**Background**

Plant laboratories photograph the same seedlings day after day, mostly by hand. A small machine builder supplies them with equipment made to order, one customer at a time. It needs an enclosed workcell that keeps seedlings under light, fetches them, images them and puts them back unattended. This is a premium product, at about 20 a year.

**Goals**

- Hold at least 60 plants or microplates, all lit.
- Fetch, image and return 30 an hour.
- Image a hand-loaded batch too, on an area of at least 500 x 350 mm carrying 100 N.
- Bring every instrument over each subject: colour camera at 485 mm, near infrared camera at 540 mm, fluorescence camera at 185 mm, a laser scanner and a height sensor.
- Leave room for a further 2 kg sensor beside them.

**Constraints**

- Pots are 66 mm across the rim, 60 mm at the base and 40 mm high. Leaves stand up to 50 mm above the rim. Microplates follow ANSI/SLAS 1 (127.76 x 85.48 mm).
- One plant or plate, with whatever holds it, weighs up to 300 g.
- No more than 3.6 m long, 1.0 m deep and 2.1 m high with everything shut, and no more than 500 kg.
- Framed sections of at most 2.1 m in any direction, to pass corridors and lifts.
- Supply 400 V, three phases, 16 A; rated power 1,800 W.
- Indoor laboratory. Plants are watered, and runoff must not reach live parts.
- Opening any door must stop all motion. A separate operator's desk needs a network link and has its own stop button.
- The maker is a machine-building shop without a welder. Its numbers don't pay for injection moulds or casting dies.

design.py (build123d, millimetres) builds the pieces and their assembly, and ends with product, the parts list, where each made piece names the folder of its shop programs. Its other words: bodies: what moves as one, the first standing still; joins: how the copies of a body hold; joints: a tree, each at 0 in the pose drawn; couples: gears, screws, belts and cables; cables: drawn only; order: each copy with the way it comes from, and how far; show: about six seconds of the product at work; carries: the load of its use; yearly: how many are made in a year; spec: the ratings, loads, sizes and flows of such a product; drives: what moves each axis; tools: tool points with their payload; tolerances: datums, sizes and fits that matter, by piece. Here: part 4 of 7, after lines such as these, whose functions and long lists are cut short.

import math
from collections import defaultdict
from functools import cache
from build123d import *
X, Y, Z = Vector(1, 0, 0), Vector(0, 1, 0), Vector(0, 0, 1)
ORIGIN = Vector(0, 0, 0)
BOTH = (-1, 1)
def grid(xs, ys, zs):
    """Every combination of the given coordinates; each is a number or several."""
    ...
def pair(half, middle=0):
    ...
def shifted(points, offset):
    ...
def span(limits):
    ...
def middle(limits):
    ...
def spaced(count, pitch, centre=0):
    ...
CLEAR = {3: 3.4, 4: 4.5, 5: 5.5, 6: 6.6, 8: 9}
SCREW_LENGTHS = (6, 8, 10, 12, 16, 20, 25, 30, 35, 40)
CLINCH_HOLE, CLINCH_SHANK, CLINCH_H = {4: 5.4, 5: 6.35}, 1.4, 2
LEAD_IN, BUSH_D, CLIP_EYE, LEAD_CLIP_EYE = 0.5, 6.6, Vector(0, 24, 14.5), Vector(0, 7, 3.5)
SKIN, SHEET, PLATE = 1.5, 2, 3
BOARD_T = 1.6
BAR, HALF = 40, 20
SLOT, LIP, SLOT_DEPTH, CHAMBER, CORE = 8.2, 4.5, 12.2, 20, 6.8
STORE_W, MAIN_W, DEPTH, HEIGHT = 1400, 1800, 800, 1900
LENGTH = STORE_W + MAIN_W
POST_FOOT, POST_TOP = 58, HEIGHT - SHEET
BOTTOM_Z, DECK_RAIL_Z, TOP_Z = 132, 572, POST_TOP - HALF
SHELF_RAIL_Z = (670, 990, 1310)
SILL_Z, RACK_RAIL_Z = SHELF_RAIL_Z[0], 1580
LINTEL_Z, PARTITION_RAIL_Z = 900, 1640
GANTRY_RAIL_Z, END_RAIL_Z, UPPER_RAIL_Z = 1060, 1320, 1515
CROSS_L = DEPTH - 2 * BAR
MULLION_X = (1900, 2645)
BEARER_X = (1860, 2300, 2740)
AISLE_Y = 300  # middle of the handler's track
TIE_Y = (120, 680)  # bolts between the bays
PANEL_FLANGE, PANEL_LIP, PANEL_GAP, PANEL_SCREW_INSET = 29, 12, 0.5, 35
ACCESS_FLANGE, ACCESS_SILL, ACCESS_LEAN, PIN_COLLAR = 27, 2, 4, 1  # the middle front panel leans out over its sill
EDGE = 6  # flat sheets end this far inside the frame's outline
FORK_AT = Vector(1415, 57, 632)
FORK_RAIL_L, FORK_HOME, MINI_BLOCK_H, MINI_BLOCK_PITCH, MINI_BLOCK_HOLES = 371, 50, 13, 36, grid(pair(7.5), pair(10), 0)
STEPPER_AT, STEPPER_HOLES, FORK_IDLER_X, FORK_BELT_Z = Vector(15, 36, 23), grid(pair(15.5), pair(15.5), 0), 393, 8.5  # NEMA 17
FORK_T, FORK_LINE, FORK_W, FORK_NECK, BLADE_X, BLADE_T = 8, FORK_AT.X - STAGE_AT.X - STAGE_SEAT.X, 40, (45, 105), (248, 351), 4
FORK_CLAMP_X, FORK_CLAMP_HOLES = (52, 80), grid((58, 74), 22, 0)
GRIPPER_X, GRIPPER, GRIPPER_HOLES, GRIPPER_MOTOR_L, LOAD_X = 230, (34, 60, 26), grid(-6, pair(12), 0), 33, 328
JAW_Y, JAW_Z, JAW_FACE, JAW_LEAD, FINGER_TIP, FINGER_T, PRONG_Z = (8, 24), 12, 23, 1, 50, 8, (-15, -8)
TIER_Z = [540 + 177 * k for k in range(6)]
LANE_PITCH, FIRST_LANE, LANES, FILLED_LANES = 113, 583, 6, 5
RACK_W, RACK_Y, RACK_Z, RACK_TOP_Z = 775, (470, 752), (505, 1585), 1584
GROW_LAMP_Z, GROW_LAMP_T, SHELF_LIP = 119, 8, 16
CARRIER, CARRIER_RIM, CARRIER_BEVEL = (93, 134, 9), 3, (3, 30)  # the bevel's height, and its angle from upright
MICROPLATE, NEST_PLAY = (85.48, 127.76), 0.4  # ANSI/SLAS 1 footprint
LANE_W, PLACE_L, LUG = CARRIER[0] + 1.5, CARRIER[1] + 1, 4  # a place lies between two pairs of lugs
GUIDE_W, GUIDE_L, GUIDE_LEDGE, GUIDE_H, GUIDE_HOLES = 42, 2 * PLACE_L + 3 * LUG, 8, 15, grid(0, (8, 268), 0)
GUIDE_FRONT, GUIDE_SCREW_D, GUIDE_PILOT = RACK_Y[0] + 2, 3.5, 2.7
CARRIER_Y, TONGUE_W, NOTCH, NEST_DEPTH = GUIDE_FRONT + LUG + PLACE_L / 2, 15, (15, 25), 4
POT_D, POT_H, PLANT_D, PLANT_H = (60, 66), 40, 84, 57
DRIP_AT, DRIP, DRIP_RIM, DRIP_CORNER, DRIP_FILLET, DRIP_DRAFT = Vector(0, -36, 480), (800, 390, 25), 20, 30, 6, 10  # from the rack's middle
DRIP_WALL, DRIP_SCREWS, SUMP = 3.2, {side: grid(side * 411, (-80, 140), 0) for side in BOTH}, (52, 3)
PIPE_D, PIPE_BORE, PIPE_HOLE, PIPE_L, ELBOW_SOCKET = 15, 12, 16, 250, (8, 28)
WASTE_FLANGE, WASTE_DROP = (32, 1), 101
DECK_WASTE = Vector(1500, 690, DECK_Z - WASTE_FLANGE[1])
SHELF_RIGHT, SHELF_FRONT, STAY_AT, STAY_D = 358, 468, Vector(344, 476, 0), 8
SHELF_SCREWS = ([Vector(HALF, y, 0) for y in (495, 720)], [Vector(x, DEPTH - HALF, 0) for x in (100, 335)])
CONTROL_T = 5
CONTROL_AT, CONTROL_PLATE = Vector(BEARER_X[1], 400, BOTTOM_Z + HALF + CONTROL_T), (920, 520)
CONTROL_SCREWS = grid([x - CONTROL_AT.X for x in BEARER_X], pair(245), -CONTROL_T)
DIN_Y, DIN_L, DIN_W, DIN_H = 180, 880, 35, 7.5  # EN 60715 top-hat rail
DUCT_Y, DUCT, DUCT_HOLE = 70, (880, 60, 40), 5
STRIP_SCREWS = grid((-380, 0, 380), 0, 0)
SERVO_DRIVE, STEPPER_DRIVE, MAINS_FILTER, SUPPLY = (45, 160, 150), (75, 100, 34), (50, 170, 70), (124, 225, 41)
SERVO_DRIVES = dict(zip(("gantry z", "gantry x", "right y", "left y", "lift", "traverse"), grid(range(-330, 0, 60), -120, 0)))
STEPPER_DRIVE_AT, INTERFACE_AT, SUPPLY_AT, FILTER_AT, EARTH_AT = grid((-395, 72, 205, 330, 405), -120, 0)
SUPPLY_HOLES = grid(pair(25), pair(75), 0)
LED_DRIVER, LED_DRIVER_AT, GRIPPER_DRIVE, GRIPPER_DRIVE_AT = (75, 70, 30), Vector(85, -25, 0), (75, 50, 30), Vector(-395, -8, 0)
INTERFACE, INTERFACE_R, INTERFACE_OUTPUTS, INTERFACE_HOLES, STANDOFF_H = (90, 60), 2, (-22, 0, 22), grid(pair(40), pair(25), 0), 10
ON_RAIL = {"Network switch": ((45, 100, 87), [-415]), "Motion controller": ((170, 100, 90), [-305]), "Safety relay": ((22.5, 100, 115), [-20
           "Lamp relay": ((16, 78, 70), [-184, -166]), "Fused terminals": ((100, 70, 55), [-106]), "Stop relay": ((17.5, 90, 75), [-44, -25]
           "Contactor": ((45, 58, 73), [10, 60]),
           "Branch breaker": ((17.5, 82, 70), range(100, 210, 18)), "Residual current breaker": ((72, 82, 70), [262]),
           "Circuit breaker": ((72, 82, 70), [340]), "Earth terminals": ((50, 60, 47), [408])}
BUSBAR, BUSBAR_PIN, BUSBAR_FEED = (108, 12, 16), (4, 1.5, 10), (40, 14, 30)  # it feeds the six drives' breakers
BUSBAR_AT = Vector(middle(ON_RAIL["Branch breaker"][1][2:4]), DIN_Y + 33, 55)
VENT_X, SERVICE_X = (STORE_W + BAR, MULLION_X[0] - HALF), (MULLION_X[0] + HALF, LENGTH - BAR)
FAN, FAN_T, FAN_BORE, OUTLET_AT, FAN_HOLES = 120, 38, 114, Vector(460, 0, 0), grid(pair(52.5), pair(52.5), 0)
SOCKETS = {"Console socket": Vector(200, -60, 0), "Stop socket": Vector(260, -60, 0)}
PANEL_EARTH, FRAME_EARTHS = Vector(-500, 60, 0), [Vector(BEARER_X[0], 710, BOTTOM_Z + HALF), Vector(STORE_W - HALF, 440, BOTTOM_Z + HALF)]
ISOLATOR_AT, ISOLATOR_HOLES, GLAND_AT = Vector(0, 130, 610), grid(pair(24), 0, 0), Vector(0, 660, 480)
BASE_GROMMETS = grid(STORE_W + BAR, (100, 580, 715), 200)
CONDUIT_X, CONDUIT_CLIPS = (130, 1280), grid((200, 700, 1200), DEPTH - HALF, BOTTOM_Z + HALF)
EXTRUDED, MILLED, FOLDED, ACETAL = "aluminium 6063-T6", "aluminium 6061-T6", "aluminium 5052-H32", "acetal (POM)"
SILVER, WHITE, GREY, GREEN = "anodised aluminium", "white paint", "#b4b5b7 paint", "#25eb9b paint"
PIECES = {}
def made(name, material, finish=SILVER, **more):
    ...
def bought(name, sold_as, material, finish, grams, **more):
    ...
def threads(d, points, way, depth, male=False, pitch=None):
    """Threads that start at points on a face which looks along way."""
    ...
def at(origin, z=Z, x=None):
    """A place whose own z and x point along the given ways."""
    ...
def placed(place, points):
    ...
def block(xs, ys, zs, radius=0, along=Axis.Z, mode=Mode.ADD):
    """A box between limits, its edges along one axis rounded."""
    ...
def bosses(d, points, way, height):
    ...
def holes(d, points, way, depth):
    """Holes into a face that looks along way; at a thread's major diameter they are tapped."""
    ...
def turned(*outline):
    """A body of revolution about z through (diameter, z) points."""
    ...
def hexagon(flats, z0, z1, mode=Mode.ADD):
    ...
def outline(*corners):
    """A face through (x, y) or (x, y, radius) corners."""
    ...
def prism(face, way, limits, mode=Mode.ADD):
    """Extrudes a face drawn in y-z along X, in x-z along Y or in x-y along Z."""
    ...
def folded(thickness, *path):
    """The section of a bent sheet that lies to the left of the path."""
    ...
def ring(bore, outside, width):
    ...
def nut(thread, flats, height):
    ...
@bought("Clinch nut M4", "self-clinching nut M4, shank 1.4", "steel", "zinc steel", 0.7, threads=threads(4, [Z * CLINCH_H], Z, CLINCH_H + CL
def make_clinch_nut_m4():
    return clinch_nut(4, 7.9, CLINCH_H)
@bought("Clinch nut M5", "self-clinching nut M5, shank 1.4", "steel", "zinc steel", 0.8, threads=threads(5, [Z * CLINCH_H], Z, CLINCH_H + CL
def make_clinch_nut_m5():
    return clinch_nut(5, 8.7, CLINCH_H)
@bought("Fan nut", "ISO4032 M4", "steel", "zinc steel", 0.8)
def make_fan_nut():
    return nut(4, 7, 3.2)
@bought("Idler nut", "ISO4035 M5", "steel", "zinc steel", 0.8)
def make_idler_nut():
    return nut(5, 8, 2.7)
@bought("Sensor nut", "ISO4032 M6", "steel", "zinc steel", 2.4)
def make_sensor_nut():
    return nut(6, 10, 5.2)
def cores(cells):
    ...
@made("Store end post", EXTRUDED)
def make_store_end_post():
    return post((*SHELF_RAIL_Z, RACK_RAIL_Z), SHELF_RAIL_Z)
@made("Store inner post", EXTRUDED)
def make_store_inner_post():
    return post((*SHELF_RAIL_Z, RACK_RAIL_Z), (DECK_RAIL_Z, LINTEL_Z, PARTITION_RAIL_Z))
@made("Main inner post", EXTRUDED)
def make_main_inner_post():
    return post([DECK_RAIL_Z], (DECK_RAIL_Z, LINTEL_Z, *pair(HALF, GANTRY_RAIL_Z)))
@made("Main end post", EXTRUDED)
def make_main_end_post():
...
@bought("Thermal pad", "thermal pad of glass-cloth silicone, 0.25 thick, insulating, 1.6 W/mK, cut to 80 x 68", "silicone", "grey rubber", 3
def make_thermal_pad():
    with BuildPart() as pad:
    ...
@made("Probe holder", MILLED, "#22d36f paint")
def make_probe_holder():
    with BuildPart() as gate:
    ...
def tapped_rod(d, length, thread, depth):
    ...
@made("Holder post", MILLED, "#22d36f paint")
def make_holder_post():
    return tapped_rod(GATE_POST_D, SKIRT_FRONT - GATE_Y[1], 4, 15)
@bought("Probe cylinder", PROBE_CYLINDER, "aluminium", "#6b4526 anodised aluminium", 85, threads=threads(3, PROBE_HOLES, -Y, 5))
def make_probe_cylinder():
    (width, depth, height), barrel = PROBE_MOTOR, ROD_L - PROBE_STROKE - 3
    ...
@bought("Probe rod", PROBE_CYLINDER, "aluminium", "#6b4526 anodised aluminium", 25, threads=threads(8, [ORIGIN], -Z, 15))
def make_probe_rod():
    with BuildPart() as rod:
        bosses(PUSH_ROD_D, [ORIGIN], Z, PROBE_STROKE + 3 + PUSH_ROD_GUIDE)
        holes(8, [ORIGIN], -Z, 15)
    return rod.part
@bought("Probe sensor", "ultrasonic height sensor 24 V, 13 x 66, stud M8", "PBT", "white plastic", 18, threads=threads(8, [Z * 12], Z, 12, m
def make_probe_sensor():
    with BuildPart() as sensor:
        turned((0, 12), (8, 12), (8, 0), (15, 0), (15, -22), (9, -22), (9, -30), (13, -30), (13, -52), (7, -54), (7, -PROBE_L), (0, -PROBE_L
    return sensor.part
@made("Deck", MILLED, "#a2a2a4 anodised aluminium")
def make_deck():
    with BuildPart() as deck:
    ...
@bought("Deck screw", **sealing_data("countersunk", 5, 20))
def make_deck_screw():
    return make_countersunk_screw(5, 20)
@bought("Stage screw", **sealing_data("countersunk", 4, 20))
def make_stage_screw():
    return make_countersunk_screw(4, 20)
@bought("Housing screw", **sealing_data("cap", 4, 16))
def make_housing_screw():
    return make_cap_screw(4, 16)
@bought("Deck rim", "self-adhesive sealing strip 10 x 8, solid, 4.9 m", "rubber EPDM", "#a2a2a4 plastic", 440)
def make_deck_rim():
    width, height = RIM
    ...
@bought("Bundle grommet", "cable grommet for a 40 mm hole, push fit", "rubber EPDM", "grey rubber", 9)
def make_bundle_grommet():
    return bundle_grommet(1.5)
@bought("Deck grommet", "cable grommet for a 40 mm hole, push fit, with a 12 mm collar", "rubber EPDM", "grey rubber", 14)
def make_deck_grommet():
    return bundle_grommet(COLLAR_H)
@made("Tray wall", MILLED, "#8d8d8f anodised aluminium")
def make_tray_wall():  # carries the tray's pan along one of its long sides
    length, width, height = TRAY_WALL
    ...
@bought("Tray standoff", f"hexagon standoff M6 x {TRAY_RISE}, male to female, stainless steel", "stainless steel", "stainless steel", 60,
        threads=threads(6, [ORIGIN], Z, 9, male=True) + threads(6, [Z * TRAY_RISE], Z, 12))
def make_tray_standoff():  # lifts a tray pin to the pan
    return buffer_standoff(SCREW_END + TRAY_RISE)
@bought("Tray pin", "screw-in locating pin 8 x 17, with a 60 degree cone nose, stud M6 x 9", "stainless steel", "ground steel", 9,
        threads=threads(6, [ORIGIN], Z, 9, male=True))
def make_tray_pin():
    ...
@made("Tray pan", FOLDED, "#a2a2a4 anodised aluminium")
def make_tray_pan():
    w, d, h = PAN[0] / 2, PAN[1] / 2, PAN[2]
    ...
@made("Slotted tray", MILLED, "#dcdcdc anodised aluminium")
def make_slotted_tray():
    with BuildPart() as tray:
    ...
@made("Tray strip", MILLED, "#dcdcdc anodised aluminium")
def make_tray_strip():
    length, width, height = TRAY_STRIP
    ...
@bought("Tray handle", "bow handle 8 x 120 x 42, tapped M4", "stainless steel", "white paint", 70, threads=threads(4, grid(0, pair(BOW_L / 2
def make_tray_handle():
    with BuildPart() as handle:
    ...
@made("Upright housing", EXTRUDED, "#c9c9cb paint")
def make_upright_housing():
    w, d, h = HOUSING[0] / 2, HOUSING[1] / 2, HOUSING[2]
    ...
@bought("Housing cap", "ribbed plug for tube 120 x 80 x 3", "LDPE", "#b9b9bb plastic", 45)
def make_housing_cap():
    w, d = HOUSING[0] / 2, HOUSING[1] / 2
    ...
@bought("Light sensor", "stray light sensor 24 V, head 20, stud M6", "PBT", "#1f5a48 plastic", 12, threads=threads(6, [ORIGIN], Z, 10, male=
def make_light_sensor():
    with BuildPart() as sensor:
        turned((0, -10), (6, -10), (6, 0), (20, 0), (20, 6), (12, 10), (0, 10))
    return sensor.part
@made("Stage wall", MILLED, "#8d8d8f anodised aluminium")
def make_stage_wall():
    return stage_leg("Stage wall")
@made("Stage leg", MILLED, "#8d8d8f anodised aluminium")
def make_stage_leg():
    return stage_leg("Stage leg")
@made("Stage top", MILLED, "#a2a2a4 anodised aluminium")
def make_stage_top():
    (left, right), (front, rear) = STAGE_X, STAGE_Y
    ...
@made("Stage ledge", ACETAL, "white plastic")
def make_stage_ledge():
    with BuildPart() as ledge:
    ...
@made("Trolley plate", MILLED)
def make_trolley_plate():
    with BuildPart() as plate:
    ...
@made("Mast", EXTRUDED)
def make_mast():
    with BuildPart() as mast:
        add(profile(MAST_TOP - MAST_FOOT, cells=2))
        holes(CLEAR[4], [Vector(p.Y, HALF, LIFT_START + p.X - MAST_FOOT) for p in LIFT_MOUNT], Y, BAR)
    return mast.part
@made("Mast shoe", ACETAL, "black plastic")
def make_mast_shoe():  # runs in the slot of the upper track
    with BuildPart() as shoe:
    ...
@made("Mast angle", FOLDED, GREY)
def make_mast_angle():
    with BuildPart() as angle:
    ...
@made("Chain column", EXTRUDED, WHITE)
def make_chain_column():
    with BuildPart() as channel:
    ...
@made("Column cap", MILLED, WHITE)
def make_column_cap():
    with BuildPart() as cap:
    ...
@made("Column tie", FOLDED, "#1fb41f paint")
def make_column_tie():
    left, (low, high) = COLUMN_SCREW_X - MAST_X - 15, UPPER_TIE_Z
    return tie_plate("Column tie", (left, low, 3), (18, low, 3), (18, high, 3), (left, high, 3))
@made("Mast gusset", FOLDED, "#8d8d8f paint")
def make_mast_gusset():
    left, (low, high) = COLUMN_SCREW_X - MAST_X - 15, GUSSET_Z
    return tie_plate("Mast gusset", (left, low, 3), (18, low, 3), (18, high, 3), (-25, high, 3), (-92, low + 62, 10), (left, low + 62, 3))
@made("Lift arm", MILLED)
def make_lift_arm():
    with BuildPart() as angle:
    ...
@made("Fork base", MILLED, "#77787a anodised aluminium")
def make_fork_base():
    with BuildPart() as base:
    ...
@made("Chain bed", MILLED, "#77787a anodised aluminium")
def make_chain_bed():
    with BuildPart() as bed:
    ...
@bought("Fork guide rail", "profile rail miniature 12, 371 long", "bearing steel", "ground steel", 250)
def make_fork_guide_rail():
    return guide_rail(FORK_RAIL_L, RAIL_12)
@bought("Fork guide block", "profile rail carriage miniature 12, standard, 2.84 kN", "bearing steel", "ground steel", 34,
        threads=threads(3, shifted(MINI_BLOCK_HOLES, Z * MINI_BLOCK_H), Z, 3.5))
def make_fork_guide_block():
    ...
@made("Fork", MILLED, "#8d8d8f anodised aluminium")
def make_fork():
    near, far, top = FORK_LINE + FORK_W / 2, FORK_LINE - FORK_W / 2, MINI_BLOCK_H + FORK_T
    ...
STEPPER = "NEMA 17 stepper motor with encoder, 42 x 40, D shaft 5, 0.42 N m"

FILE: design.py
@bought("Fork stepper motor", STEPPER, "steel", "black paint", 300, threads=threads(3, STEPPER_HOLES, -Z, 4.5))
def make_fork_stepper_motor():
    with BuildPart() as motor:
        block(pair(21), pair(21), (0, 40), 5)
        block(pair(18), pair(18), (40, 58), 5)  # encoder
        bosses(22, [ORIGIN], -Z, 2)
        holes(5.1, [-Z * 2], -Z, 32.05)
        holes(23, [Z * 6], -Z, 20)
        holes(3, STEPPER_HOLES, -Z, 4.5)
    return motor.part


@bought("Fork stepper rotor", STEPPER, "steel", "bright steel", 50)
def make_fork_stepper_rotor():
    with BuildPart() as shaft:
        bosses(5, [-Z * 20], Z, 50)
        bosses(22, [Z * 7], Z, 18)
        block(pair(3), (2, 3), (-20, -4), mode=Mode.SUBTRACT)
    return shaft.part


@bought("Stepper spacer", "aluminium spacer 7 x 23, bore 3.2", "aluminium", "aluminium", 2)
def make_stepper_spacer():
    return ring(3.2, 7, STEPPER_AT.Z)


@bought("Fork pulley", "GT2 pulley with hub and set screw, 20 teeth, for a 6 mm belt, bore 5", "aluminium", "aluminium", 6, threads=threads(3, [Vector(0, 8, 8)], Y, 5.5))
def make_fork_pulley():
    with BuildPart() as pulley:
        add(toothed_wheel(GT2, 5))
        bosses(16, [Z * 4.5], Z, 7)
        Hole(2.5)
        holes(3, [Vector(0, 9, 8)], Y, 8)
    return pulley.part


FORK_IDLER = "idler pulley GT2, 20 teeth, on two ball bearings, with sleeve, bore 5"


@bought("Fork idler pulley", FORK_IDLER, "aluminium", "aluminium", 3)
def make_fork_idler_pulley():
    return toothed_wheel(GT2, 8.1)


@bought("Fork idler race", FORK_IDLER, "bearing steel", "ground steel", 3)
def make_fork_idler_race():
    return ring(5.1, 8, 13.5)


@bought("Fork belt", f"timing belt GT2, 6 wide, cut to {belt_length(GT2, FORK_IDLER_X - STEPPER_AT.X)}", "rubber", "black rubber", 6)
def make_fork_belt():
    return toothed_belt(GT2, FORK_IDLER_X - STEPPER_AT.X)


@bought("Fork belt clamp", "toothed clamp for both ends of a belt GT2, 6 wide", "aluminium", "aluminium", 12,
        threads=threads(3, shifted(FORK_CLAMP_HOLES, Z * MINI_BLOCK_H), Z, 6))
def make_fork_belt_clamp():
    line = STEPPER_AT.Y - pitch_radius(GT2)
    with BuildPart() as clamp:
        block(FORK_CLAMP_X, (17, 34), (2, MINI_BLOCK_H))
        block(FORK_CLAMP_X, (line - GT2["back"], line + GT2["land"] + GT2["tooth"]), (5, MINI_BLOCK_H), mode=Mode.SUBTRACT)
        holes(3, shifted(FORK_CLAMP_HOLES, Z * MINI_BLOCK_H), Z, 6)
    return clamp.part


GRIPPER_UNIT = "parallel gripper with servo motor 24 V 5 W, 30 N, self-locking twin lead screw, with encoder"

SPINDLE_AT = Vector(10, 0, JAW_Z)
FINGER_HOLES = grid(JAW_FACE, 0, pair(4))
JAW_HOLES = shifted(FINGER_HOLES, Y * middle(JAW_Y))


def jaw_slide(play):
    return outline((5 - play, -7 - play), (14 + play, -7 - play), (14 + play, -4 - play), (18, -4 - play), (18, 4 + play), (14 + play, 4 + play),
                   (14 + play, 7 + play), (5 - play, 7 + play))


@bought("Gripper body", GRIPPER_UNIT, "aluminium", "#f0eaee paint", 120, threads=threads(3, GRIPPER_HOLES, -Z, 9))
def make_gripper_body():
    with BuildPart() as body:
        block(pair(GRIPPER[0] / 2), pair(GRIPPER[1] / 2), (0, GRIPPER[2]), 2, Axis.Y)
        prism(jaw_slide(0.05).moved(Pos(0, JAW_Z)), Y, pair(JAW_Y[1]), Mode.SUBTRACT)
        holes(4.1, [SPINDLE_AT + Y * GRIPPER[1] / 2], Y, GRIPPER[1] - 1.95)
        holes(3, GRIPPER_HOLES, -Z, 9)
    return body.part


@bought("Gripper motor", GRIPPER_UNIT, "steel", "#aebf3c paint", 60)
def make_gripper_motor():
    with BuildPart() as motor:
        block((-10, GRIPPER[0] / 2), (GRIPPER[1] / 2, GRIPPER[1] / 2 + GRIPPER_MOTOR_L), (8, GRIPPER[2]), 5, Axis.Y)
    return motor.part


@bought("Gripper spindle", GRIPPER_UNIT, "steel", "bright steel", 6)
def make_gripper_spindle():
    with BuildPart() as screw:
        bosses(4, [SPINDLE_AT + Y * (GRIPPER[1] / 2 - 0.05)], -Y, GRIPPER[1] - 2.05)
    return screw.part


@bought("Gripper jaw", GRIPPER_UNIT, "steel", "#f0eaee paint", 20, threads=threads(3, JAW_HOLES, X, 5))
def make_gripper_jaw():
    with BuildPart() as jaw:
        prism(jaw_slide(0), Y, JAW_Y)
        block((GRIPPER[0] / 2 + 0.2, JAW_FACE), JAW_Y, pair(9))
        holes(4.2, [Vector(SPINDLE_AT.X, JAW_Y[1], 0)], Y, span(JAW_Y))
        holes(3, JAW_HOLES, X, 5)
    return jaw.part


@made("Gripper finger", ACETAL, "white plastic")
def make_gripper_finger():
    with BuildPart() as finger:
        half = span(JAW_Y) / 2
        flank = [(FINGER_T / 2, PRONG_Z[0]), (half, PRONG_Z[1]), (half, JAW_Z - 2)]
        prism(outline(*flank, *[(-y, z) for y, z in flank[::-1]]), X, (JAW_FACE, JAW_FACE + 4))
        block((JAW_FACE, FINGER_TIP), pair(FINGER_T / 2), PRONG_Z)  # low enough to pass under a microplate
        holes(CLEAR[3], FINGER_HOLES, -X, 4)
    return finger.part


# ---- Rack

RACK_AT = Vector(FIRST_LANE + LANE_PITCH * (LANES - 1) / 2, middle(RACK_Y), 0)
GUIDES = grid([LANE_PITCH * (k - LANES / 2) for k in range(LANES + 1)], GUIDE_FRONT - RACK_AT.Y, 0)
FREE_LANE = FIRST_LANE + LANE_PITCH * FILLED_LANES - FORK_AT.X + FORK_LINE  # the traverse at the lane that stands empty
GUIDE_SCREWS, GROW_LAMP_HOLES = [c + p for c in GUIDES for p in GUIDE_HOLES], pair(100)
DRIP_WASTE = RACK_AT + DRIP_AT - Z * DRIP[2]


def rack_side_screws(side):
    return grid(side * (RACK_W / 2 + HALF), DEPTH - BAR - RACK_AT.Y, SHELF_RAIL_Z)


def rack_side_nuts(side):
    return grid(side * (RACK_W / 2 + PLATE), panel_screws(span(RACK_Y)), [z - HALF for z in (*TIER_Z, RACK_TOP_Z)])


def rack_side(side):
    inner, rear = RACK_W / 2, DEPTH - BAR - RACK_AT.Y
    path = [(side * (inner + 32), rear), (side * inner, rear), (side * inner, -span(RACK_Y) / 2)][::side]
    foot = [(side * inner, RACK_Z[0]), (side * inner, DRIP_AT.Z), (side * (inner + 32), DRIP_AT.Z)][::side]  # the drip tray hangs on it
    with BuildPart() as plate:
        prism(folded(PLATE, *path), Z, (DRIP_AT.Z + 3 * PLATE, RACK_Z[1]))
        prism(folded(PLATE, *foot), Y, (-span(RACK_Y) / 2, rear - 3 * PLATE))
        holes(CLINCH_HOLE[5], shifted(DRIP_SCREWS[side], DRIP_AT), -Z, PLATE)
        if side > 0:
            holes(PIPE_HOLE, [DECK_WASTE - RACK_AT - Z * WASTE_DROP], X, PIPE_L)
        holes(CLEAR[5], rack_side_screws(side), Y, PLATE)
        holes(CLINCH_HOLE[5], rack_side_nuts(side), X * side, PLATE)
        holes(CLEAR[4], grid(side * inner, GROW_LAMP_HOLES, [z + GROW_LAMP_Z + GROW_LAMP_T / 2 for z in TIER_Z]), X * -side, PLATE)
    return plate.part


@made("Left rack side", FOLDED, "#77787a paint")
def make_left_rack_side():
    return rack_side(-1)


@made("Right rack side", FOLDED, "#77787a paint")
def make_right_rack_side():
    return rack_side(1)


RACK_BACK_SCREWS = grid(pair(250), 0, (SILL_Z, RACK_RAIL_Z, TOP_Z))


@made("Rack back", FOLDED, "#3a3a3a paint")
def make_rack_back():
    with BuildPart() as sheet:
        block(pair(RACK_W / 2 - 1), (-SKIN, 0), (RACK_Z[0], POST_TOP - EDGE), 3, Axis.Y)
        holes(CLEAR[5], RACK_BACK_SCREWS, Y, SKIN)
    return sheet.part


@made("Rack top", FOLDED, "#5c5c5e paint")
def make_rack_top():
    return flush_panel(RACK_W, span(RACK_Y), SHEET, SHELF_LIP, side_gap=0)


@made("Rack shelf", FOLDED, GREY)
def make_rack_shelf():
    with BuildPart() as shelf:
        add(flush_panel(RACK_W, span(RACK_Y), SHEET, SHELF_LIP, side_gap=0))
        holes(GUIDE_PILOT, GUIDE_SCREWS, -Z, SHEET)
    return shelf.part


@made("Lane guide", ACETAL, "#e4e4e6 plastic")
def make_lane_guide():
    rib = (LANE_PITCH - LANE_W) / 2
    with BuildPart() as guide:
        block(pair(GUIDE_W / 2), (0, GUIDE_L), (0, GUIDE_LEDGE))
        prism(outline((-4, 15), (4, 15), (rib, 45), (rib, GUIDE_L - 21), (-rib, GUIDE_L - 21), (-rib, 45)), Z, (0, GUIDE_H))
        with Locations((0, GUIDE_L / 2, GUIDE_LEDGE)), GridLocations(GUIDE_W - LUG - 1, PLACE_L + LUG, 2, 3):  # the fork lifts a carrier over them
            Box(LUG + 1, LUG, 2 * LUG)
        holes(GUIDE_SCREW_D + 0.3, GUIDE_HOLES[:1], -Z, GUIDE_LEDGE)
        holes(GUIDE_SCREW_D + 1.1, GUIDE_HOLES[1:], -Z, GUIDE_LEDGE)  # room to grow when warm
    return guide.part


@bought("Guide screw", "TAPPING 3.5x16", "stainless steel", "stainless steel", 1.4)
def make_guide_screw():
    with BuildPart() as screw:
        turned((0, -16), (0.7, -16), (GUIDE_SCREW_D, -13.2), (GUIDE_SCREW_D, 0), (6.6, 0), (6.6, 1.7), (4.5, 2.9), (0, 2.9))
    return screw.part


@bought("Grow lamp", "LED grow light panel 24 V 20 W, 775 x 277 x 8, aluminium frame, sealed to IP65", "aluminium", "#f4f2c4 paint", 1500,
        threads=[t for side in BOTH for t in threads(4, grid(side * RACK_W / 2, GROW_LAMP_HOLES, GROW_LAMP_T / 2), X * side, 10)])
def make_grow_lamp():
    with BuildPart() as lamp:
        block(pair(RACK_W / 2), (-span(RACK_Y) / 2, span(RACK_Y) / 2 - 5), (0, GROW_LAMP_T))
        block(pair(RACK_W / 2 - 15), pair(span(RACK_Y) / 2 - 20), (0, 1), mode=Mode.SUBTRACT)  # diffuser
        for side in BOTH:
            holes(4, grid(side * RACK_W / 2, GROW_LAMP_HOLES, GROW_LAMP_T / 2), X * side, 10)
    return lamp.part


@made("Carrier", ACETAL, "#b4b5b7 plastic")
def make_carrier():
    """Alike at both ends: a nest for a pot, and round it a rim for a microplate."""
    (width, length, height), (bevel, angle) = CARRIER, CARRIER_BEVEL
    top = height + CARRIER_RIM
    with BuildPart() as carrier:
        with BuildSketch(Plane.XY.offset(bevel)) as plan:
            RectangleRounded(width, length, 3)
        extrude(amount=height - bevel)
        extrude(plan.sketch, bevel, dir=-Z, taper=angle)  # leads it in between ribs and lugs
        for side in BOTH:
            block((side * (MICROPLATE[0] / 2 + NEST_PLAY), side * width / 2), pair(length / 2 - 17), (height, top))
            block(pair(width / 2 - 13), (side * (MICROPLATE[1] / 2 + NEST_PLAY), side * length / 2), (height, top))
            for x in pair((TONGUE_W + NOTCH[0]) / 2):  # the fingers grip the tongue between two notches
                block(pair(NOTCH[0] / 2, x), pair(NOTCH[1], side * length / 2), (0, top), 6.5, mode=Mode.SUBTRACT)
        holes(POT_D[0] + 1.5, [Z * height], Z, NEST_DEPTH)
        holes(SUMP[0], [Z * height], Z, NEST_DEPTH + SUMP[1])  # holds what the pot still drips on its way
    return carrier.part


@bought("Pot", "round plant pot 66 x 40, filled with substrate", "PP", "#1c1c1e plastic", 90, prop=True)
def make_pot():
    with BuildPart() as pot:
        turned((0, 0), (POT_D[0], 0), (POT_D[1], POT_H), (POT_D[1] - 2, POT_H), (POT_D[1] - 2.5, POT_H - 3), (0, POT_H - 3))
    return pot.part


@bought("Seedling", "seedling, drawn as the envelope of its leaves", "plant", "#1e9a1e plastic", 10, prop=True)
def make_seedling():
    with BuildPart() as crown:
        with BuildSketch(Plane.XZ):
            with BuildLine():
                Polyline((0, PLANT_H), (0, 0), (POT_D[0] / 2 - 2, 0))
                ThreePointArc((POT_D[0] / 2 - 2, 0), (PLANT_D / 2, 30), (PLANT_D / 2 - 10, PLANT_H - 3))
                RadiusArc((0, PLANT_H), (PLANT_D / 2 - 10, PLANT_H - 3), 180)
            make_face()
        revolve(axis=Axis.Z)
    return crown.part


def drip_form(skin, trim=0):
    """The drip tray's forming tool on its plate, under a skin of this thickness."""
    (width, length, depth), wider = DRIP, skin * math.tan(math.radians(45 - DRIP_DRAFT / 2))
    with BuildPart() as form:
        with BuildSketch(Plane.XY.offset(skin)):
            RectangleRounded(width + 2 * wider, length + 2 * wider, DRIP_CORNER + wider)
        extrude(amount=depth, taper=DRIP_DRAFT)
        fillet(form.edges().group_by(Axis.Z)[-1], DRIP_FILLET + skin)
        block(pair(width / 2 + DRIP_RIM + trim), pair(length / 2 + DRIP_RIM + trim), (-PLATE, skin))
        rim = form.faces().filter_by(Plane.XY).sort_by(Axis.Z)[1]
        fillet(rim.inner_wires()[0].edges(), DRIP_FILLET - skin)
    return form.part


@made("Drip tray", "ABS", "dark grey plastic")
def make_drip_tray():  # bottom up, as it is formed
    outside, inside = drip_form(DRIP_WALL), drip_form(0)
    with BuildPart() as tray:
        add(outside)
        add(inside, mode=Mode.SUBTRACT)
        holes(CLEAR[6], DRIP_SCREWS[-1] + DRIP_SCREWS[1], -Z, DRIP_WALL)  # room to grow when warm
        holes(22.5, [Z * DRIP[2]], -Z, DRIP_WALL)
    return tray.part


@bought("Waste", "tank outlet M22 x 1.5 with strainer, sealing flange and 15 mm tail", "PP", "#a2a2a4 plastic", 12,
        threads=threads(22, [ORIGIN], Z, 20, male=True, pitch=1.5))
def make_waste():
    (flange, top), end = WASTE_FLANGE, ELBOW_SOCKET[0] - WASTE_DROP
    with BuildPart() as waste:
        turned((PIPE_BORE, top), (flange - 0.5, top), (flange - 0.5, 0), (22, 0), (22, -20), (PIPE_D, -20), (PIPE_D, end), (PIPE_BORE, end))
        block(pair(PIPE_D / 2), pair(0.75), (-2, top))
    return waste.part


@bought("Drain elbow", "push-fit elbow for 15 mm pipe, with O-rings", "acetal (POM)", "grey plastic", 14)
def make_drain_elbow():
    with BuildPart() as elbow:
        block(pair(12), pair(12), pair(12), 6, Axis.Y)
        for way in (X, Z):
            bosses(22, [ORIGIN], way, ELBOW_SOCKET[1])
        for way in (X, Z):
            holes(PIPE_D, [way * ELBOW_SOCKET[1]], way, span(ELBOW_SOCKET))
            holes(PIPE_BORE, [way * ELBOW_SOCKET[0]], way, 2)
        block(*[pair(PIPE_BORE / 2 + 0.5)] * 3, mode=Mode.SUBTRACT)
    return elbow.part


@bought("Drain pipe", f"pipe 15 x 1.5 for push-fit fittings, cut to {PIPE_L}", "HDPE", "grey plastic", 15)
def make_drain_pipe():
    return ring(PIPE_BORE, PIPE_D, PIPE_L)


@made("Plain shelf", FOLDED, "#9c9c9e paint")
def make_plain_shelf():
    corner, rear = DEPTH - BAR - 1, DEPTH - EDGE
    with BuildPart() as shelf:
        prism(outline((EDGE, SHELF_FRONT, 2), (SHELF_RIGHT, SHELF_FRONT, 10), (SHELF_RIGHT, rear, 2), (BAR + 1, rear, 2), (BAR + 1, corner, 2),
                      (EDGE, corner, 2)), Z, (0, PLATE))
        holes(CLEAR[5], SHELF_SCREWS[0] + SHELF_SCREWS[1], -Z, PLATE)
        holes(CLEAR[4], [STAY_AT], -Z, PLATE)
    return shelf.part


@made("Shelf stay", MILLED)
def make_shelf_stay():
    return tapped_rod(STAY_D, span(SHELF_RAIL_Z[:2]) - PLATE, 4, 13)


# ---- Controls


def feet(size):
    return grid(0, pair(size[1] / 2 + 7), 0)


FOOTED = [("Servo drive", SERVO_DRIVE, list(SERVO_DRIVES.values())), ("Stepper drive", STEPPER_DRIVE, [STEPPER_DRIVE_AT]),
          ("Mains filter", MAINS_FILTER, [FILTER_AT]), ("LED driver", LED_DRIVER, [LED_DRIVER_AT]), ("Gripper drive", GRIPPER_DRIVE, [GRIPPER_DRIVE_AT])]
FOOT_SCREWS = [c + p for _, size, centres in FOOTED for c in centres for p in feet(size)]


@made("Control plate", FOLDED, "aluminium")
def make_control_plate():
    with BuildPart() as plate:
        block(pair(CONTROL_PLATE[0] / 2), pair(CONTROL_PLATE[1] / 2), (-CONTROL_T, 0), 5)
        holes(CLEAR[5], CONTROL_SCREWS, -Z, CONTROL_T)
        holes(CLEAR[4], shifted(SUPPLY_HOLES, SUPPLY_AT), Z, CONTROL_T)
        holes(4, FOOT_SCREWS + shifted(STRIP_SCREWS, Y * DIN_Y) + shifted(STRIP_SCREWS, Y * DUCT_Y), Z, CONTROL_T)
        holes(3, shifted(INTERFACE_HOLES, INTERFACE_AT), Z, CONTROL_T)
        holes(5, [EARTH_AT], Z, CONTROL_T)
    return plate.part


def footed_case(size):
    """A case on a foot plate, with a row of keyed plugs on top."""
    width, length, height = size
    with BuildPart() as case:
        block(pair(width / 2), pair(length / 2 + 14), (0, 2))
        block(pair(width / 2), pair(length / 2), (0, height - 8), 2)
        for k in (-1, 0, 1):
            block(pair(10), pair(length / 8, k * length / 3), (height - 8, height))
        holes(CLEAR[4], feet(size), -Z, 2)
    return case.part


@bought("Servo drive", "AC servo drive 230 V 400 W, 2.8 A, 9 A peak, EtherCAT, safe torque off", "PC-ABS V0", "dark grey plastic", 900)
def make_servo_drive():
    return footed_case(SERVO_DRIVE)


@bought("Stepper drive", "closed-loop stepper drive 24 V 3 A, EtherCAT", "aluminium", "black paint", 250)
def make_stepper_drive():
    return footed_case(STEPPER_DRIVE)


@bought("Gripper drive", "DC servo drive 24 V 1 A, four quadrants, with current limit and encoder input, EtherCAT", "aluminium", "black paint", 120)
def make_gripper_drive():
    return footed_case(GRIPPER_DRIVE)


@bought("LED driver", "constant-current LED pulse driver, 24 V in, 5.6 A out at 12 to 21 V, with settable pulse limit", "aluminium", "black paint", 180)
def make_led_driver():
    return footed_case(LED_DRIVER)


@bought("Mains filter", "mains filter 400 V 16 A, three phases and neutral, low leakage", "steel", "zinc steel", 800)
def make_mains_filter():
    return footed_case(MAINS_FILTER)


@bought("Power supply", "enclosed power supply 230 V to 24 V 600 W, fused, with terminal cover", "aluminium", "aluminium", 950,
        threads=threads(4, SUPPLY_HOLES, -Z, 6))
def make_power_supply():
    width, length, height = SUPPLY
    with BuildPart() as case:
        block(pair(width / 2), pair(length / 2), (0, height), 1)
        holes(56, [Vector(15, -55, height)], Z, 2)  # fan grille
        holes(4, SUPPLY_HOLES, -Z, 6)
    return case.part


@bought("DIN rail", "top-hat rail EN 60715 35 x 7.5, 880 long", "steel", "zinc steel", 290)
def make_din_rail():
    half = [(DIN_W / 2, DIN_H), (12.5, DIN_H), (12.5, 1), (-12.5, 1), (-12.5, DIN_H), (-DIN_W / 2, DIN_H)]
    under = [(-DIN_W / 2, DIN_H - 1), (-13.5, DIN_H - 1), (-13.5, 0), (13.5, 0), (13.5, DIN_H - 1), (DIN_W / 2, DIN_H - 1)]
    with BuildPart() as rail:
        prism(outline(*half, *under), X, pair(DIN_L / 2))
        holes(CLEAR[4], STRIP_SCREWS, -Z, 1)
    return rail.part


@bought("Wire duct", "open wiring duct 60 x 40, 880 long", "PVC", "grey plastic", 280)
def make_wire_duct():
    length, width, height = DUCT
    with BuildPart() as duct:
        block(pair(length / 2), pair(width / 2), (0, height))
        block(pair(length / 2), pair(width / 2 - 2), (2, height), mode=Mode.SUBTRACT)
        holes(DUCT_HOLE, STRIP_SCREWS, -Z, 2)
    return duct.part


def rail_device(name):
    """A stepped case whose foot clips round the rail; its terminals lie on the two shoulders."""
    width, length, height = ON_RAIL[name][0]
    with BuildPart() as case:
        block(pair(width / 2), pair(length / 2), (DIN_H - 4, height - 15))
        block(pair(width / 2), pair(length / 2 - 16), (height - 15, height), 1)
        block(pair(width / 2), pair(DIN_W / 2), (DIN_H - 1, DIN_H), mode=Mode.SUBTRACT)
        block(pair(width / 2), pair(DIN_W / 2 - 0.8), (0, DIN_H), mode=Mode.SUBTRACT)
    return case.part


@bought("Network switch", "Ethernet switch 24 V 5 W, 5 ports, with rail clip", "PC", "#30507a plastic", 250)
def make_network_switch():
    return rail_device("Network switch")


@bought("Motion controller", "motion controller 24 V 20 W, EtherCAT, 24 inputs and 8 outputs, with rail clip", "PC", "#d8d8d2 plastic", 700)
def make_motion_controller():
    return rail_device("Motion controller")


@bought("Fused terminals", "fuse terminal blocks 24 V, 12 ways of 1 to 12 A, with rail clip", "PA6", "grey plastic", 230)
def make_fused_terminals():
    return rail_device("Fused terminals")


@bought("Safety relay", "safety relay 24 V, two channels, instant and delayed outputs, with rail clip", "PC", "yellow plastic", 190)
def make_safety_relay():
    return rail_device("Safety relay")


@bought("Contactor", "contactor 400 V 18 A, four poles and a mirror contact, coil 24 V, with rail clip", "PA6", "#8b9096 plastic", 300)
def make_contactor():
    return rail_device("Contactor")


@bought("Circuit breaker", "circuit breaker 400 V C16, four poles, with rail clip", "PA6", "white plastic", 480)
def make_circuit_breaker():
    return rail_device("Circuit breaker")


@bought("Residual current breaker", "residual current breaker 400 V 25 A, 30 mA, type B, four poles, with rail clip", "PA6", "white plastic", 450)
def make_residual_current_breaker():
    return rail_device("Residual current breaker")


@bought("Branch breaker", "circuit breaker 230 V C6, one pole and neutral, with rail clip", "PA6", "white plastic", 120)
def make_branch_breaker():
    with BuildPart() as breaker:
        add(rail_device("Branch breaker"))
        with Locations(*grid(spaced(2, 9), BUSBAR_AT.Y - DIN_Y, BUSBAR_AT.Z)):  # screw clamps for line and neutral
            Box(*BUSBAR_PIN, align=(Align.CENTER, Align.CENTER, Align.MAX), mode=Mode.SUBTRACT)
    return breaker.part


@bought("Busbar", "insulated comb busbar 400 V 63 A, N L1 N L2 N L3 twice, 9 mm pitch, with four feed terminals", "copper", "grey plastic", 90)
def make_busbar():
    with BuildPart() as comb:
        for size in (BUSBAR, BUSBAR_FEED):
            Box(*size, align=(Align.CENTER, Align.CENTER, Align.MIN))
        with GridLocations(9, 0, 2 * len(SERVO_DRIVES), 1):
            Box(*BUSBAR_PIN, align=(Align.CENTER, Align.CENTER, Align.MAX))
    return comb.part


@bought("Stop relay", "force-guided relay 24 V, two make contacts of 10 A DC and a break contact, with rail clip", "PA6", "yellow plastic", 90)
def make_stop_relay():
    return rail_device("Stop relay")


@bought("Lamp relay", "relay 24 V 10 A, coil 24 V with diode, with rail clip", "PA6", "#30507a plastic", 60)
def make_lamp_relay():
    return rail_device("Lamp relay")


@bought("Earth terminals", "earth terminal blocks 4 mm2, 8 ways, with rail clip", "PA6", "#7fb030 plastic", 160)
def make_earth_terminals():
    return rail_device("Earth terminals")


@bought("Earth stud", "earth stud M5 with serrated flange and ring lug", "brass", "brass", 9, threads=threads(5, [ORIGIN], Z, 8, male=True))
def make_earth_stud():
    with BuildPart() as stud:
        turned((0, -8), (5, -8), (5, 0), (14, 0), (14, 2), (6, 2), (6, 16), (0, 16))
        hexagon(10, 2, 11)
    return stud.part


@bought("Board standoff", "hexagon standoff M3 x 10, male to female, brass", "brass", "brass", 2,
        threads=threads(3, [ORIGIN], Z, 5, male=True) + threads(3, [Z * STANDOFF_H], Z, 7))
def make_board_standoff():
    with BuildPart() as standoff:
        hexagon(5.5, 0, STANDOFF_H)
        bosses(3, [ORIGIN], -Z, 5)
        holes(3, [Z * STANDOFF_H], Z, 7)
    return standoff.part


@made("Interface board", "FR4", "#1f6b3a plastic")
def make_interface_board():
    with BuildPart() as board:
        block(pair(INTERFACE[0] / 2), pair(INTERFACE[1] / 2), (0, BOARD_T), INTERFACE_R)
        holes(3.2, INTERFACE_HOLES, -Z, BOARD_T)
    return board.part


def fan_panel(limits, centre, thickness=SKIN, lip=PANEL_LIP):
    with BuildPart() as panel:
        add(flush_panel(span(limits), BASE_OPENING, thickness, lip))
        holes(FAN_BORE, [centre], -Z, thickness)
        holes(CLEAR[4], shifted(FAN_HOLES, centre), -Z, thickness)
    return panel.part


@made("Vent panel", FOLDED, WHITE)
def make_vent_panel():
    return fan_panel(VENT_X, ORIGIN)


@made("Service panel", FOLDED, WHITE)
def make_service_panel():
    with BuildPart() as panel:
        add(fan_panel(SERVICE_X, OUTLET_AT, SHEET, PANEL_FLANGE))
        holes(CLINCH_HOLE[5], [PANEL_EARTH], -Z, SHEET)
        holes(22.5, SOCKETS.values(), -Z, SHEET)
    return panel.part


@bought("Cabinet fan", "axial fan 24 V 5 W, 120 x 38", "PBT", "black plastic", 260)
def make_cabinet_fan():
    with BuildPart() as fan:
        block(pair(FAN / 2), pair(FAN / 2), (-FAN_T, 0), 6)
        Hole(FAN_BORE / 2)
        bosses(48, [-Z * FAN_T], Z, FAN_T - 4)
        for size in ((FAN, 5), (5, FAN)):
            block(pair(size[0] / 2), pair(size[1] / 2), (-FAN_T, 3 - FAN_T))
        holes(CLEAR[4], FAN_HOLES, Z, FAN_T)
    return fan.part


@bought("Fan grille", "fan guard 120 with filter mat", "ABS V0", "#d8d8d2 plastic", 50)
def make_fan_grille():
    with BuildPart() as grille:
        block(pair(FAN / 2 + 2), pair(FAN / 2 + 2), (0, 5), 6)
        with GridLocations(52, 9, 2, 11):
            Box(48, 5, 10, mode=Mode.SUBTRACT)
        holes(CLEAR[4], FAN_HOLES, -Z, 5)
    return grille.part


@bought("Mains switch", "isolator switch 400 V 25 A, four poles, in an IP65 case, with earth terminal", "PA6", "dark grey plastic", 190,
        threads=threads(4, ISOLATOR_HOLES, Z, 12))
def make_mains_switch():
    with BuildPart() as switch:
        block(pair(32), pair(35), (-60, 0), 3)
        holes(4, ISOLATOR_HOLES, Z, 12)
    return switch.part


@bought("Isolator grip", "lockable red and yellow grip for an isolator", "PA6", "#c0281e plastic", 50)
def make_isolator_grip():
    with BuildPart() as grip:
        block(pair(33), pair(33), (0, 5), 5)
        bosses(36, [ORIGIN], Z, 16)
        block(pair(6), pair(26), (5, 32), 4)
        holes(CLEAR[4], ISOLATOR_HOLES, -Z, 5)
    return grip.part


def panel_thread(d, length):
    return threads(d, [ORIGIN], Z, length, male=True, pitch=1.5)


@bought("Cable gland", "cable gland M25 x 1.5 with strain relief, for 12 mm cord", "PA6", "grey plastic", 20, threads=panel_thread(25, 10))
def make_cable_gland():
    with BuildPart() as gland:
        turned((0, -10), (25, -10), (25, 20), (18, 28), (0, 28))
        hexagon(30, 0, 18)
        Hole(6)
    return gland.part


@bought("Mains conduit", f"rigid conduit 25, EN 61386, {span(CONDUIT_X)} long", "PVC", "grey plastic", 210)
def make_mains_conduit():  # shields the feed from the isolator to the breakers
    return ring(21.4, 25, span(CONDUIT_X))


@bought("Gland nut", "lock nut M25 x 1.5", "PA6", "grey plastic", 4, threads=threads(25, [ORIGIN], -Z, 6, pitch=1.5))
def make_gland_nut():
    return nut(25, 32, 6)


def panel_socket():
    with BuildPart() as socket:
        turned((0, -30), (22, -30), (22, 0), (29, 0), (29, 5), (0, 5))
    return socket.part


@bought("Console socket", "RJ45 feed-through socket for a 22 mm hole", "PA6", "black plastic", 25, threads=panel_thread(22, 30))
def make_console_socket():
    with BuildPart() as socket:
        add(panel_socket())
        block(pair(5.9), pair(4.2), (-10, 5), mode=Mode.SUBTRACT)  # IEC 60603-7
    return socket.part


@bought("Stop socket", "M12 socket, four poles, for a 22 mm hole", "PA6", "yellow plastic", 25, threads=panel_thread(22, 30))
def make_stop_socket():  # for the emergency stop on the operator's console
    with BuildPart() as socket:
        add(panel_socket())
        holes(12, [Z * 5], Z, 10)  # IEC 61076-2-101
    return socket.part


@bought("Panel nut", "lock nut M22 x 1.5", "PA6", "black plastic", 3, threads=threads(22, [ORIGIN], -Z, 6, pitch=1.5))
def make_panel_nut():
    return nut(22, 27, 6)


@bought("Emergency stop", "emergency stop button 22 mm, 24 V, two break contacts", "PA6", "#c0281e plastic", 45, threads=panel_thread(22, 36))
def make_emergency_stop():
    with BuildPart() as button:
        turned((0, -36), (22, -36), (22, 0), (30, 0), (30, 8), (20, 8), (20, 16), (40, 16), (40, 23), (28, 29), (0, 30))
    return button.part


# ---- Fitting: where each copy goes, on which body, and in what order

PLACES, BODIES, ORDER, JOINS = defaultdict(list), defaultdict(list), [], []
JOINTS, COUPLES, DRIVES, EARTH_STUDS, CLIPS = [], [], [], {}, {}
STANDARDS = {"Cap": "ISO4762", "Button": "ISO7380", "Countersunk": "ISO10642", "Set": "ISO4026"}

class Bench:
    """Fits copies to one body, in the coordinates of one unit, and notes each step."""

    def __init__(self, body="frame", frame=Location(), steps=ORDER):
        self.body, self.frame, self.steps = body, frame, steps

    def on(self, body=None, place=Location()):
        return Bench(body or self.body, self.frame * place, self.steps)

    def aside(self, body=None, place=Location()):
        return Bench(body or self.body, self.frame * place, [])

    def point(self, p):
        return [round(v, 4) for v in (self.frame * Location(Vector(p))).position]

    def way(self, v):
        return [round(a - b, 3) for a, b in zip(self.point(v), self.point(ORIGIN))]

    def place(self, name, *places):
        first = len(PLACES[name])
        PLACES[name] += [self.frame * (p if isinstance(p, Location) else at(p)) for p in places]
        names = [f"{name}-{k + 1}" for k in range(first, len(PLACES[name]))]
        BODIES[self.body] += names
        return names

    def step(self, names, *moves, **more):
        """The moves lead from the copies' place outward."""
        if len(moves) == 1:
            more |= {"from": self.way(moves[0].normalized()), "travel": moves[0].length}
        elif moves:
            more |= {"path": [self.way(m) for m in moves]}
        self.steps.append({"put": names, **more})
        return names

    def put(self, name, place, *moves, **more):
        return self.step(self.place(name, place), *moves, **more)[0]

    def put_all(self, name, places, *moves):
        return self.step(self.place(name, *places), *moves)

    def bring(self, unit, label, *moves, **more):
        self.steps.append({"group": label, "steps": unit.steps})
        self.step(["@" + label], *moves, **more)

    def screws(self, kind, d, length, points, way, *further):
        name = f"{kind} screw M{d}x{length}"
        PIECES[name] = {"bought": f"{STANDARDS[kind]} M{d}x{length}"}
        return self.put_all(name, [at(p, way) for p in points], way * (length + 2), *further)

    def clinch(self, sheet, d, points, way):
        JOINS.extend([copy, sheet, "press"] for copy in self.put_all(f"Clinch nut M{d}", [at(p, way) for p in points], way * 20))

    def slot_nuts(self, d, points, way, along, *further):
        """Hammer nuts go into the slot under the points and turn a quarter; their springs keep them there."""
        for p in points:
            self.put(f"Hammer nut M{d}", at(p - way * LIP, way, along), way * 14, *further, turn={"at": self.point(p), "axis": self.way(way), "angle": 90})

    def slot_screws(self, kind, d, points, way, clamped, *further):
        length = max(n for n in SCREW_LENGTHS if n <= clamped + SLOT_DEPTH - 0.5)
        return self.screws(kind, d, length, [p + way * clamped for p in points], way, *further)

    def earthing_screws(self, points, way, *further, skin=SKIN):
        """They hold a painted skin, and bond it to the frame."""
        return self.put_all("Earthing screw", [at(p + way * skin, way) for p in points], way * 14, *further)


def latest(name):
    return f"{name}-{len(PLACES[name])}"


def copies(name, piece):
    return [place * piece for place in PLACES[name]]


def fit_member(bench, name, place, length, *moves, cells=1):
    """A connecting screw is started in each core; the heads then slide along the slots of the neighbours."""
    unit = bench.aside(place=place)
    copy = unit.put(name, ORIGIN)
    unit.screws("Button", 8, 20, grid(cores(cells), 0, -LIP), -Z)
    unit.screws("Button", 8, 20, grid(cores(cells), 0, length + LIP), Z)
    bench.bring(unit, copy.lower() + " with screws", *moves)


def from_top(z):
    return Z * (HEIGHT + BAR - z)


def fit_cross_members(bench, x, rows):
    for name, z in rows:
        place = at((x, DEPTH - BAR, z), -Y, Z) if name.startswith("Closed") else at((x, BAR, z), Y, Z)
        fit_member(bench, name, place, CROSS_L, from_top(z), cells=2 if name.startswith("Wide") else 1)


def fit_store_track(bench, name, z, cells):
    unit, length = bench.aside(), STORE_W - 2 * BAR
    fit_member(unit, name, at((BAR, AISLE_Y, z), X, Y), length, cells=cells)
    for x in (HALF, STORE_W - HALF):
        fit_member(unit, "Tie member", at((x, BAR, z), Y, Z), CROSS_L, Y * (AISLE_Y + BAR))
    bench.bring(unit, f"track at {z}", from_top(z))


def fit_frames(bench):
    posts = {"Store end post": HALF, "Store inner post": STORE_W - HALF, "Main inner post": STORE_W + HALF, "Main end post": LENGTH - HALF}
    sides, long = (HALF, DEPTH - HALF), MAIN_W - 2 * BAR
    main = bench.aside()  # built apart, so that a key reaches the screws in the inner posts
    for name, x in posts.items():
        (main if x > STORE_W else bench).put_all(name, grid(x, sides, POST_FOOT), Z * HEIGHT)
    fit_store_track(bench, "Traverse bearer", BOTTOM_Z, 2)
    fit_cross_members(bench, HALF, [("Cross member", z) for z in SHELF_RAIL_Z])
    fit_cross_members(bench, STORE_W - HALF, [("Cross member", z) for z in (DECK_RAIL_Z, LINTEL_Z, PARTITION_RAIL_Z)])
    for y, heights in zip(sides, ([SILL_Z], [*SHELF_RAIL_Z, RACK_RAIL_Z])):
        for z in (BOTTOM_Z, *heights, TOP_Z):
            fit_member(bench, "Store long member", at((BAR, y, z), X, Z), STORE_W - 2 * BAR, from_top(z))

    base = bench.aside()
    for start in grid(STORE_W + BAR, sides, (BOTTOM_Z, DECK_RAIL_Z)):
        fit_member(base, "Main base member", at(start, X, Z), long, Z * BAR)
    for start in grid(MULLION_X, HALF, BOTTOM_Z + HALF):
        fit_member(base, "Mullion", at(start), BASE_OPENING, X * (LENGTH - start.X))
    fit_member(base, "Mullion", at((MULLION_X[0], DEPTH - HALF, BOTTOM_Z + HALF), Z, -X), BASE_OPENING, X * (LENGTH - MULLION_X[0]))
    for start in grid(BEARER_X, BAR, (BOTTOM_Z, DECK_RAIL_Z)):
        fit_member(base, "Cross member", at(start, Y, Z), CROSS_L, X * (LENGTH - start.X))
    main.bring(base, "main base", from_top(BOTTOM_Z))
    fit_cross_members(main, STORE_W + HALF, [("Tie member", BOTTOM_Z), ("Cross member", DECK_RAIL_Z), ("Cross member", LINTEL_Z),
                                              ("Wide cross member", GANTRY_RAIL_Z), ("Tie member", TOP_Z)])
    fit_cross_members(main, LENGTH - HALF, [("Cross member", BOTTOM_Z), ("Closed cross member", DECK_RAIL_Z), ("Wide cross member", GANTRY_RAIL_Z),
                                             ("Closed cross member", END_RAIL_Z), ("Wide cross member", UPPER_RAIL_Z), ("Cross member", TOP_Z)])
    for start in grid(STORE_W + BAR, sides, TOP_Z):
        fit_member(main, "Main top member", at(start, X, Z), long, from_top(TOP_Z))
    bench.bring(main, "main frame", X * 100)

    for p in grid(posts.values(), sides, 0):
        foot = bench.aside(place=at(p))
        label = foot.put("Levelling foot", ORIGIN).lower()
        foot.put("Foot lock nut", Z * (POST_FOOT - 6), Z * BAR)
        bench.bring(foot, label + " with nut", -Z * BAR)


def fit_ties(bench):
    ties = grid(STORE_W, TIE_Y, (BOTTOM_Z, TOP_Z))
    for way in (X, -X):
        bench.put_all("Tie washer", [at(p + way * BAR, way) for p in ties], way * 10)
    bench.screws("Cap", 8, 100, [p + X * (BAR + 1.6) for p in ties], X)
    bench.put_all("Tie nut", [at(p - X * (BAR + 1.6), -X) for p in ties], -X * 25)


def fit_grommet(unit, wall, point, way, size="Lead"):
    JOINS.append([unit.put(f"{size} grommet", at(point, way), way * 15), wall, "press"])


def fit_plate(bench, name, place, points, way, along, thickness, *further):
    unit = bench.on(place=place)
    unit.slot_nuts(5, points, way, along, *further)
    unit.put(name, ORIGIN, way * 30, *further)
    unit.slot_screws("Button", 5, points, way, thickness, *further)


def fit_sheet(bench, name, origin, points, way, along, *further, equipped=None):
    unit = bench.on(place=at(origin))
    unit.slot_nuts(5, points, way, along, *further)
    if equipped:
        unit.bring(equipped, name.lower() + " complete", way * 80)
    else:
        unit.put(name, ORIGIN, way * 30, *further)
    unit.earthing_screws(points, way, *further)


def fit_floors(bench):
    level = Z * (BOTTOM_Z - HALF)
    floor = bench.aside(place=at(level))
    floor.clinch(floor.put("Store floor", ORIGIN), 4, FLOOR_NUTS, -Z)
    for name, start, width, equipped in (("Store floor", 0, STORE_W, floor), ("Main floor", STORE_W, MAIN_W, None)):
        bay, (lengthwise, across) = bench.on(place=at(level + X * start)), FLOOR_SCREWS[width]
        bay.slot_nuts(5, across, -Z, Y)
        fit_sheet(bay, name, ORIGIN, lengthwise, -Z, X, equipped=equipped)
        bay.earthing_screws(across, -Z)
    fit_sheet(bench, "Partition", X * (STORE_W - BAR), PARTITION_SCREWS, -X, Y, from_top(BOTTOM_Z))


def fit_conduit(bench):
    unit, places = bench.aside(), [at(p, Z, -X) for p in CONDUIT_CLIPS]
    eye = placed(places[0], [CLIP_EYE])[0]
    conduit = unit.put("Mains conduit", at((CONDUIT_X[0], eye.Y, eye.Z), X))
    JOINS.extend([clip, conduit, "clamp"] for clip in unit.put_all("Cable clip", places, X * STORE_W))
    bench.slot_nuts(5, CONDUIT_CLIPS, Z, X)
    bench.bring(unit, "conduit with clips", Z * BAR, Y * 100)
    bench.slot_screws("Button", 5, CONDUIT_CLIPS, Z, SHEET, Y * 100)


def fit_flush_panel(bench, name, place, width, height, *further, equipped=None, way_in=(Z * 120,), skin=SKIN):
    """Screwed from its hollow side; one that is equipped is so beforehand."""
    unit = bench.on(place=place)
    rows = [(grid(side * width / 2, panel_screws(height), HALF), X * -side, Y) for side in BOTH]
    rows += [(grid(edge_screws(width), side * height / 2, HALF), Y * -side, X) for side in BOTH if edge_screws(width)]
    for points, inward, along in rows:
        unit.slot_nuts(5, points, inward, along)
    if equipped:
        unit.bring(equipped, name.lower() + " complete", *way_in)
    else:
        unit.put(name, ORIGIN, -Z * 60)
    for points, inward, _ in rows:
        unit.earthing_screws(shifted(points, inward * PANEL_GAP), inward, inward * 200, *further, skin=skin)


def fit_front_panels(bench):
    wall = bench.aside()
    sheet = wall.put("Base partition", BASE_PARTITION)
    for point in BASE_GROMMETS:
        fit_grommet(wall, sheet, point, X, "Bundle")
    fit_flush_panel(bench, "Base partition", BASE_PARTITION, CROSS_L, BASE_OPENING, Z * (STORE_W + BAR), equipped=wall, way_in=[-Z * MAIN_W])
    fit_flush_panel(bench, "Store front panel", at((STORE_W / 2, 0, (BOTTOM_Z + SILL_Z) / 2), Y), STORE_W - 2 * BAR, SILL_Z - BOTTOM_Z - BAR, Z * DEPTH,
                    skin=SHEET)
    for name, limits in zip(("Left", "Right"), FRONT_OPENINGS[::2]):
        fit_flush_panel(bench, name + " front panel", at((middle(limits), 0, middle(END_OPENINGS[0])), Y), span(limits), BASE_OPENING, Z * DEPTH)


def fit_access_panel(bench):
    panel = bench.aside()
    sheet = panel.put("Middle front panel", ORIGIN)
    panel.clinch(sheet, 4, shifted(ACCESS_NUTS, -Z * SKIN), -Z)
    panel.clinch(sheet, 4, shifted(ACCESS_PINS, Z * SKIN), Z)
    panel.clinch(sheet, 5, [ACCESS_EARTH + Z * SKIN], Z)
    panel.put_all("Panel pin", [at(p, -Z) for p in ACCESS_PINS], -Z * 10)
    EARTH_STUDS["front"] = panel.put("Earth stud", ACCESS_EARTH + Z * (SKIN + CLINCH_H), Z * 20, Y * 50)
    lean = {"at": [ACCESS_EARTH.X, ACCESS_FLANGE, END_OPENINGS[0][0]], "axis": list(X), "angle": ACCESS_LEAN}
    bench.bring(panel, "middle front panel complete", Z * 12, -Y * 60, turn=lean)
    bench.screws("Cap", 4, 35, shifted(ACCESS_NUTS, Z * (BAR - SLOT_DEPTH)), Z, Z * 15, -Y * 100)  # their heads lie in the member's slot


def fit_fan(panel, centre, outward, skin=SKIN):
    """The air leaves on the side of the fan's struts."""
    points = shifted(FAN_HOLES, centre)
    panel.put("Cabinet fan", at(centre - Z * FAN_T, -Z, -X) if outward else at(centre), -Z * 60)
    panel.put("Fan grille", centre + Z * skin, Z * 40)
    panel.screws("Cap", 4, 50, shifted(points, Z * (skin + 5)), Z)
    panel.put_all("Fan nut", [at(p - Z * FAN_T, -Z) for p in points], -Z * 10)
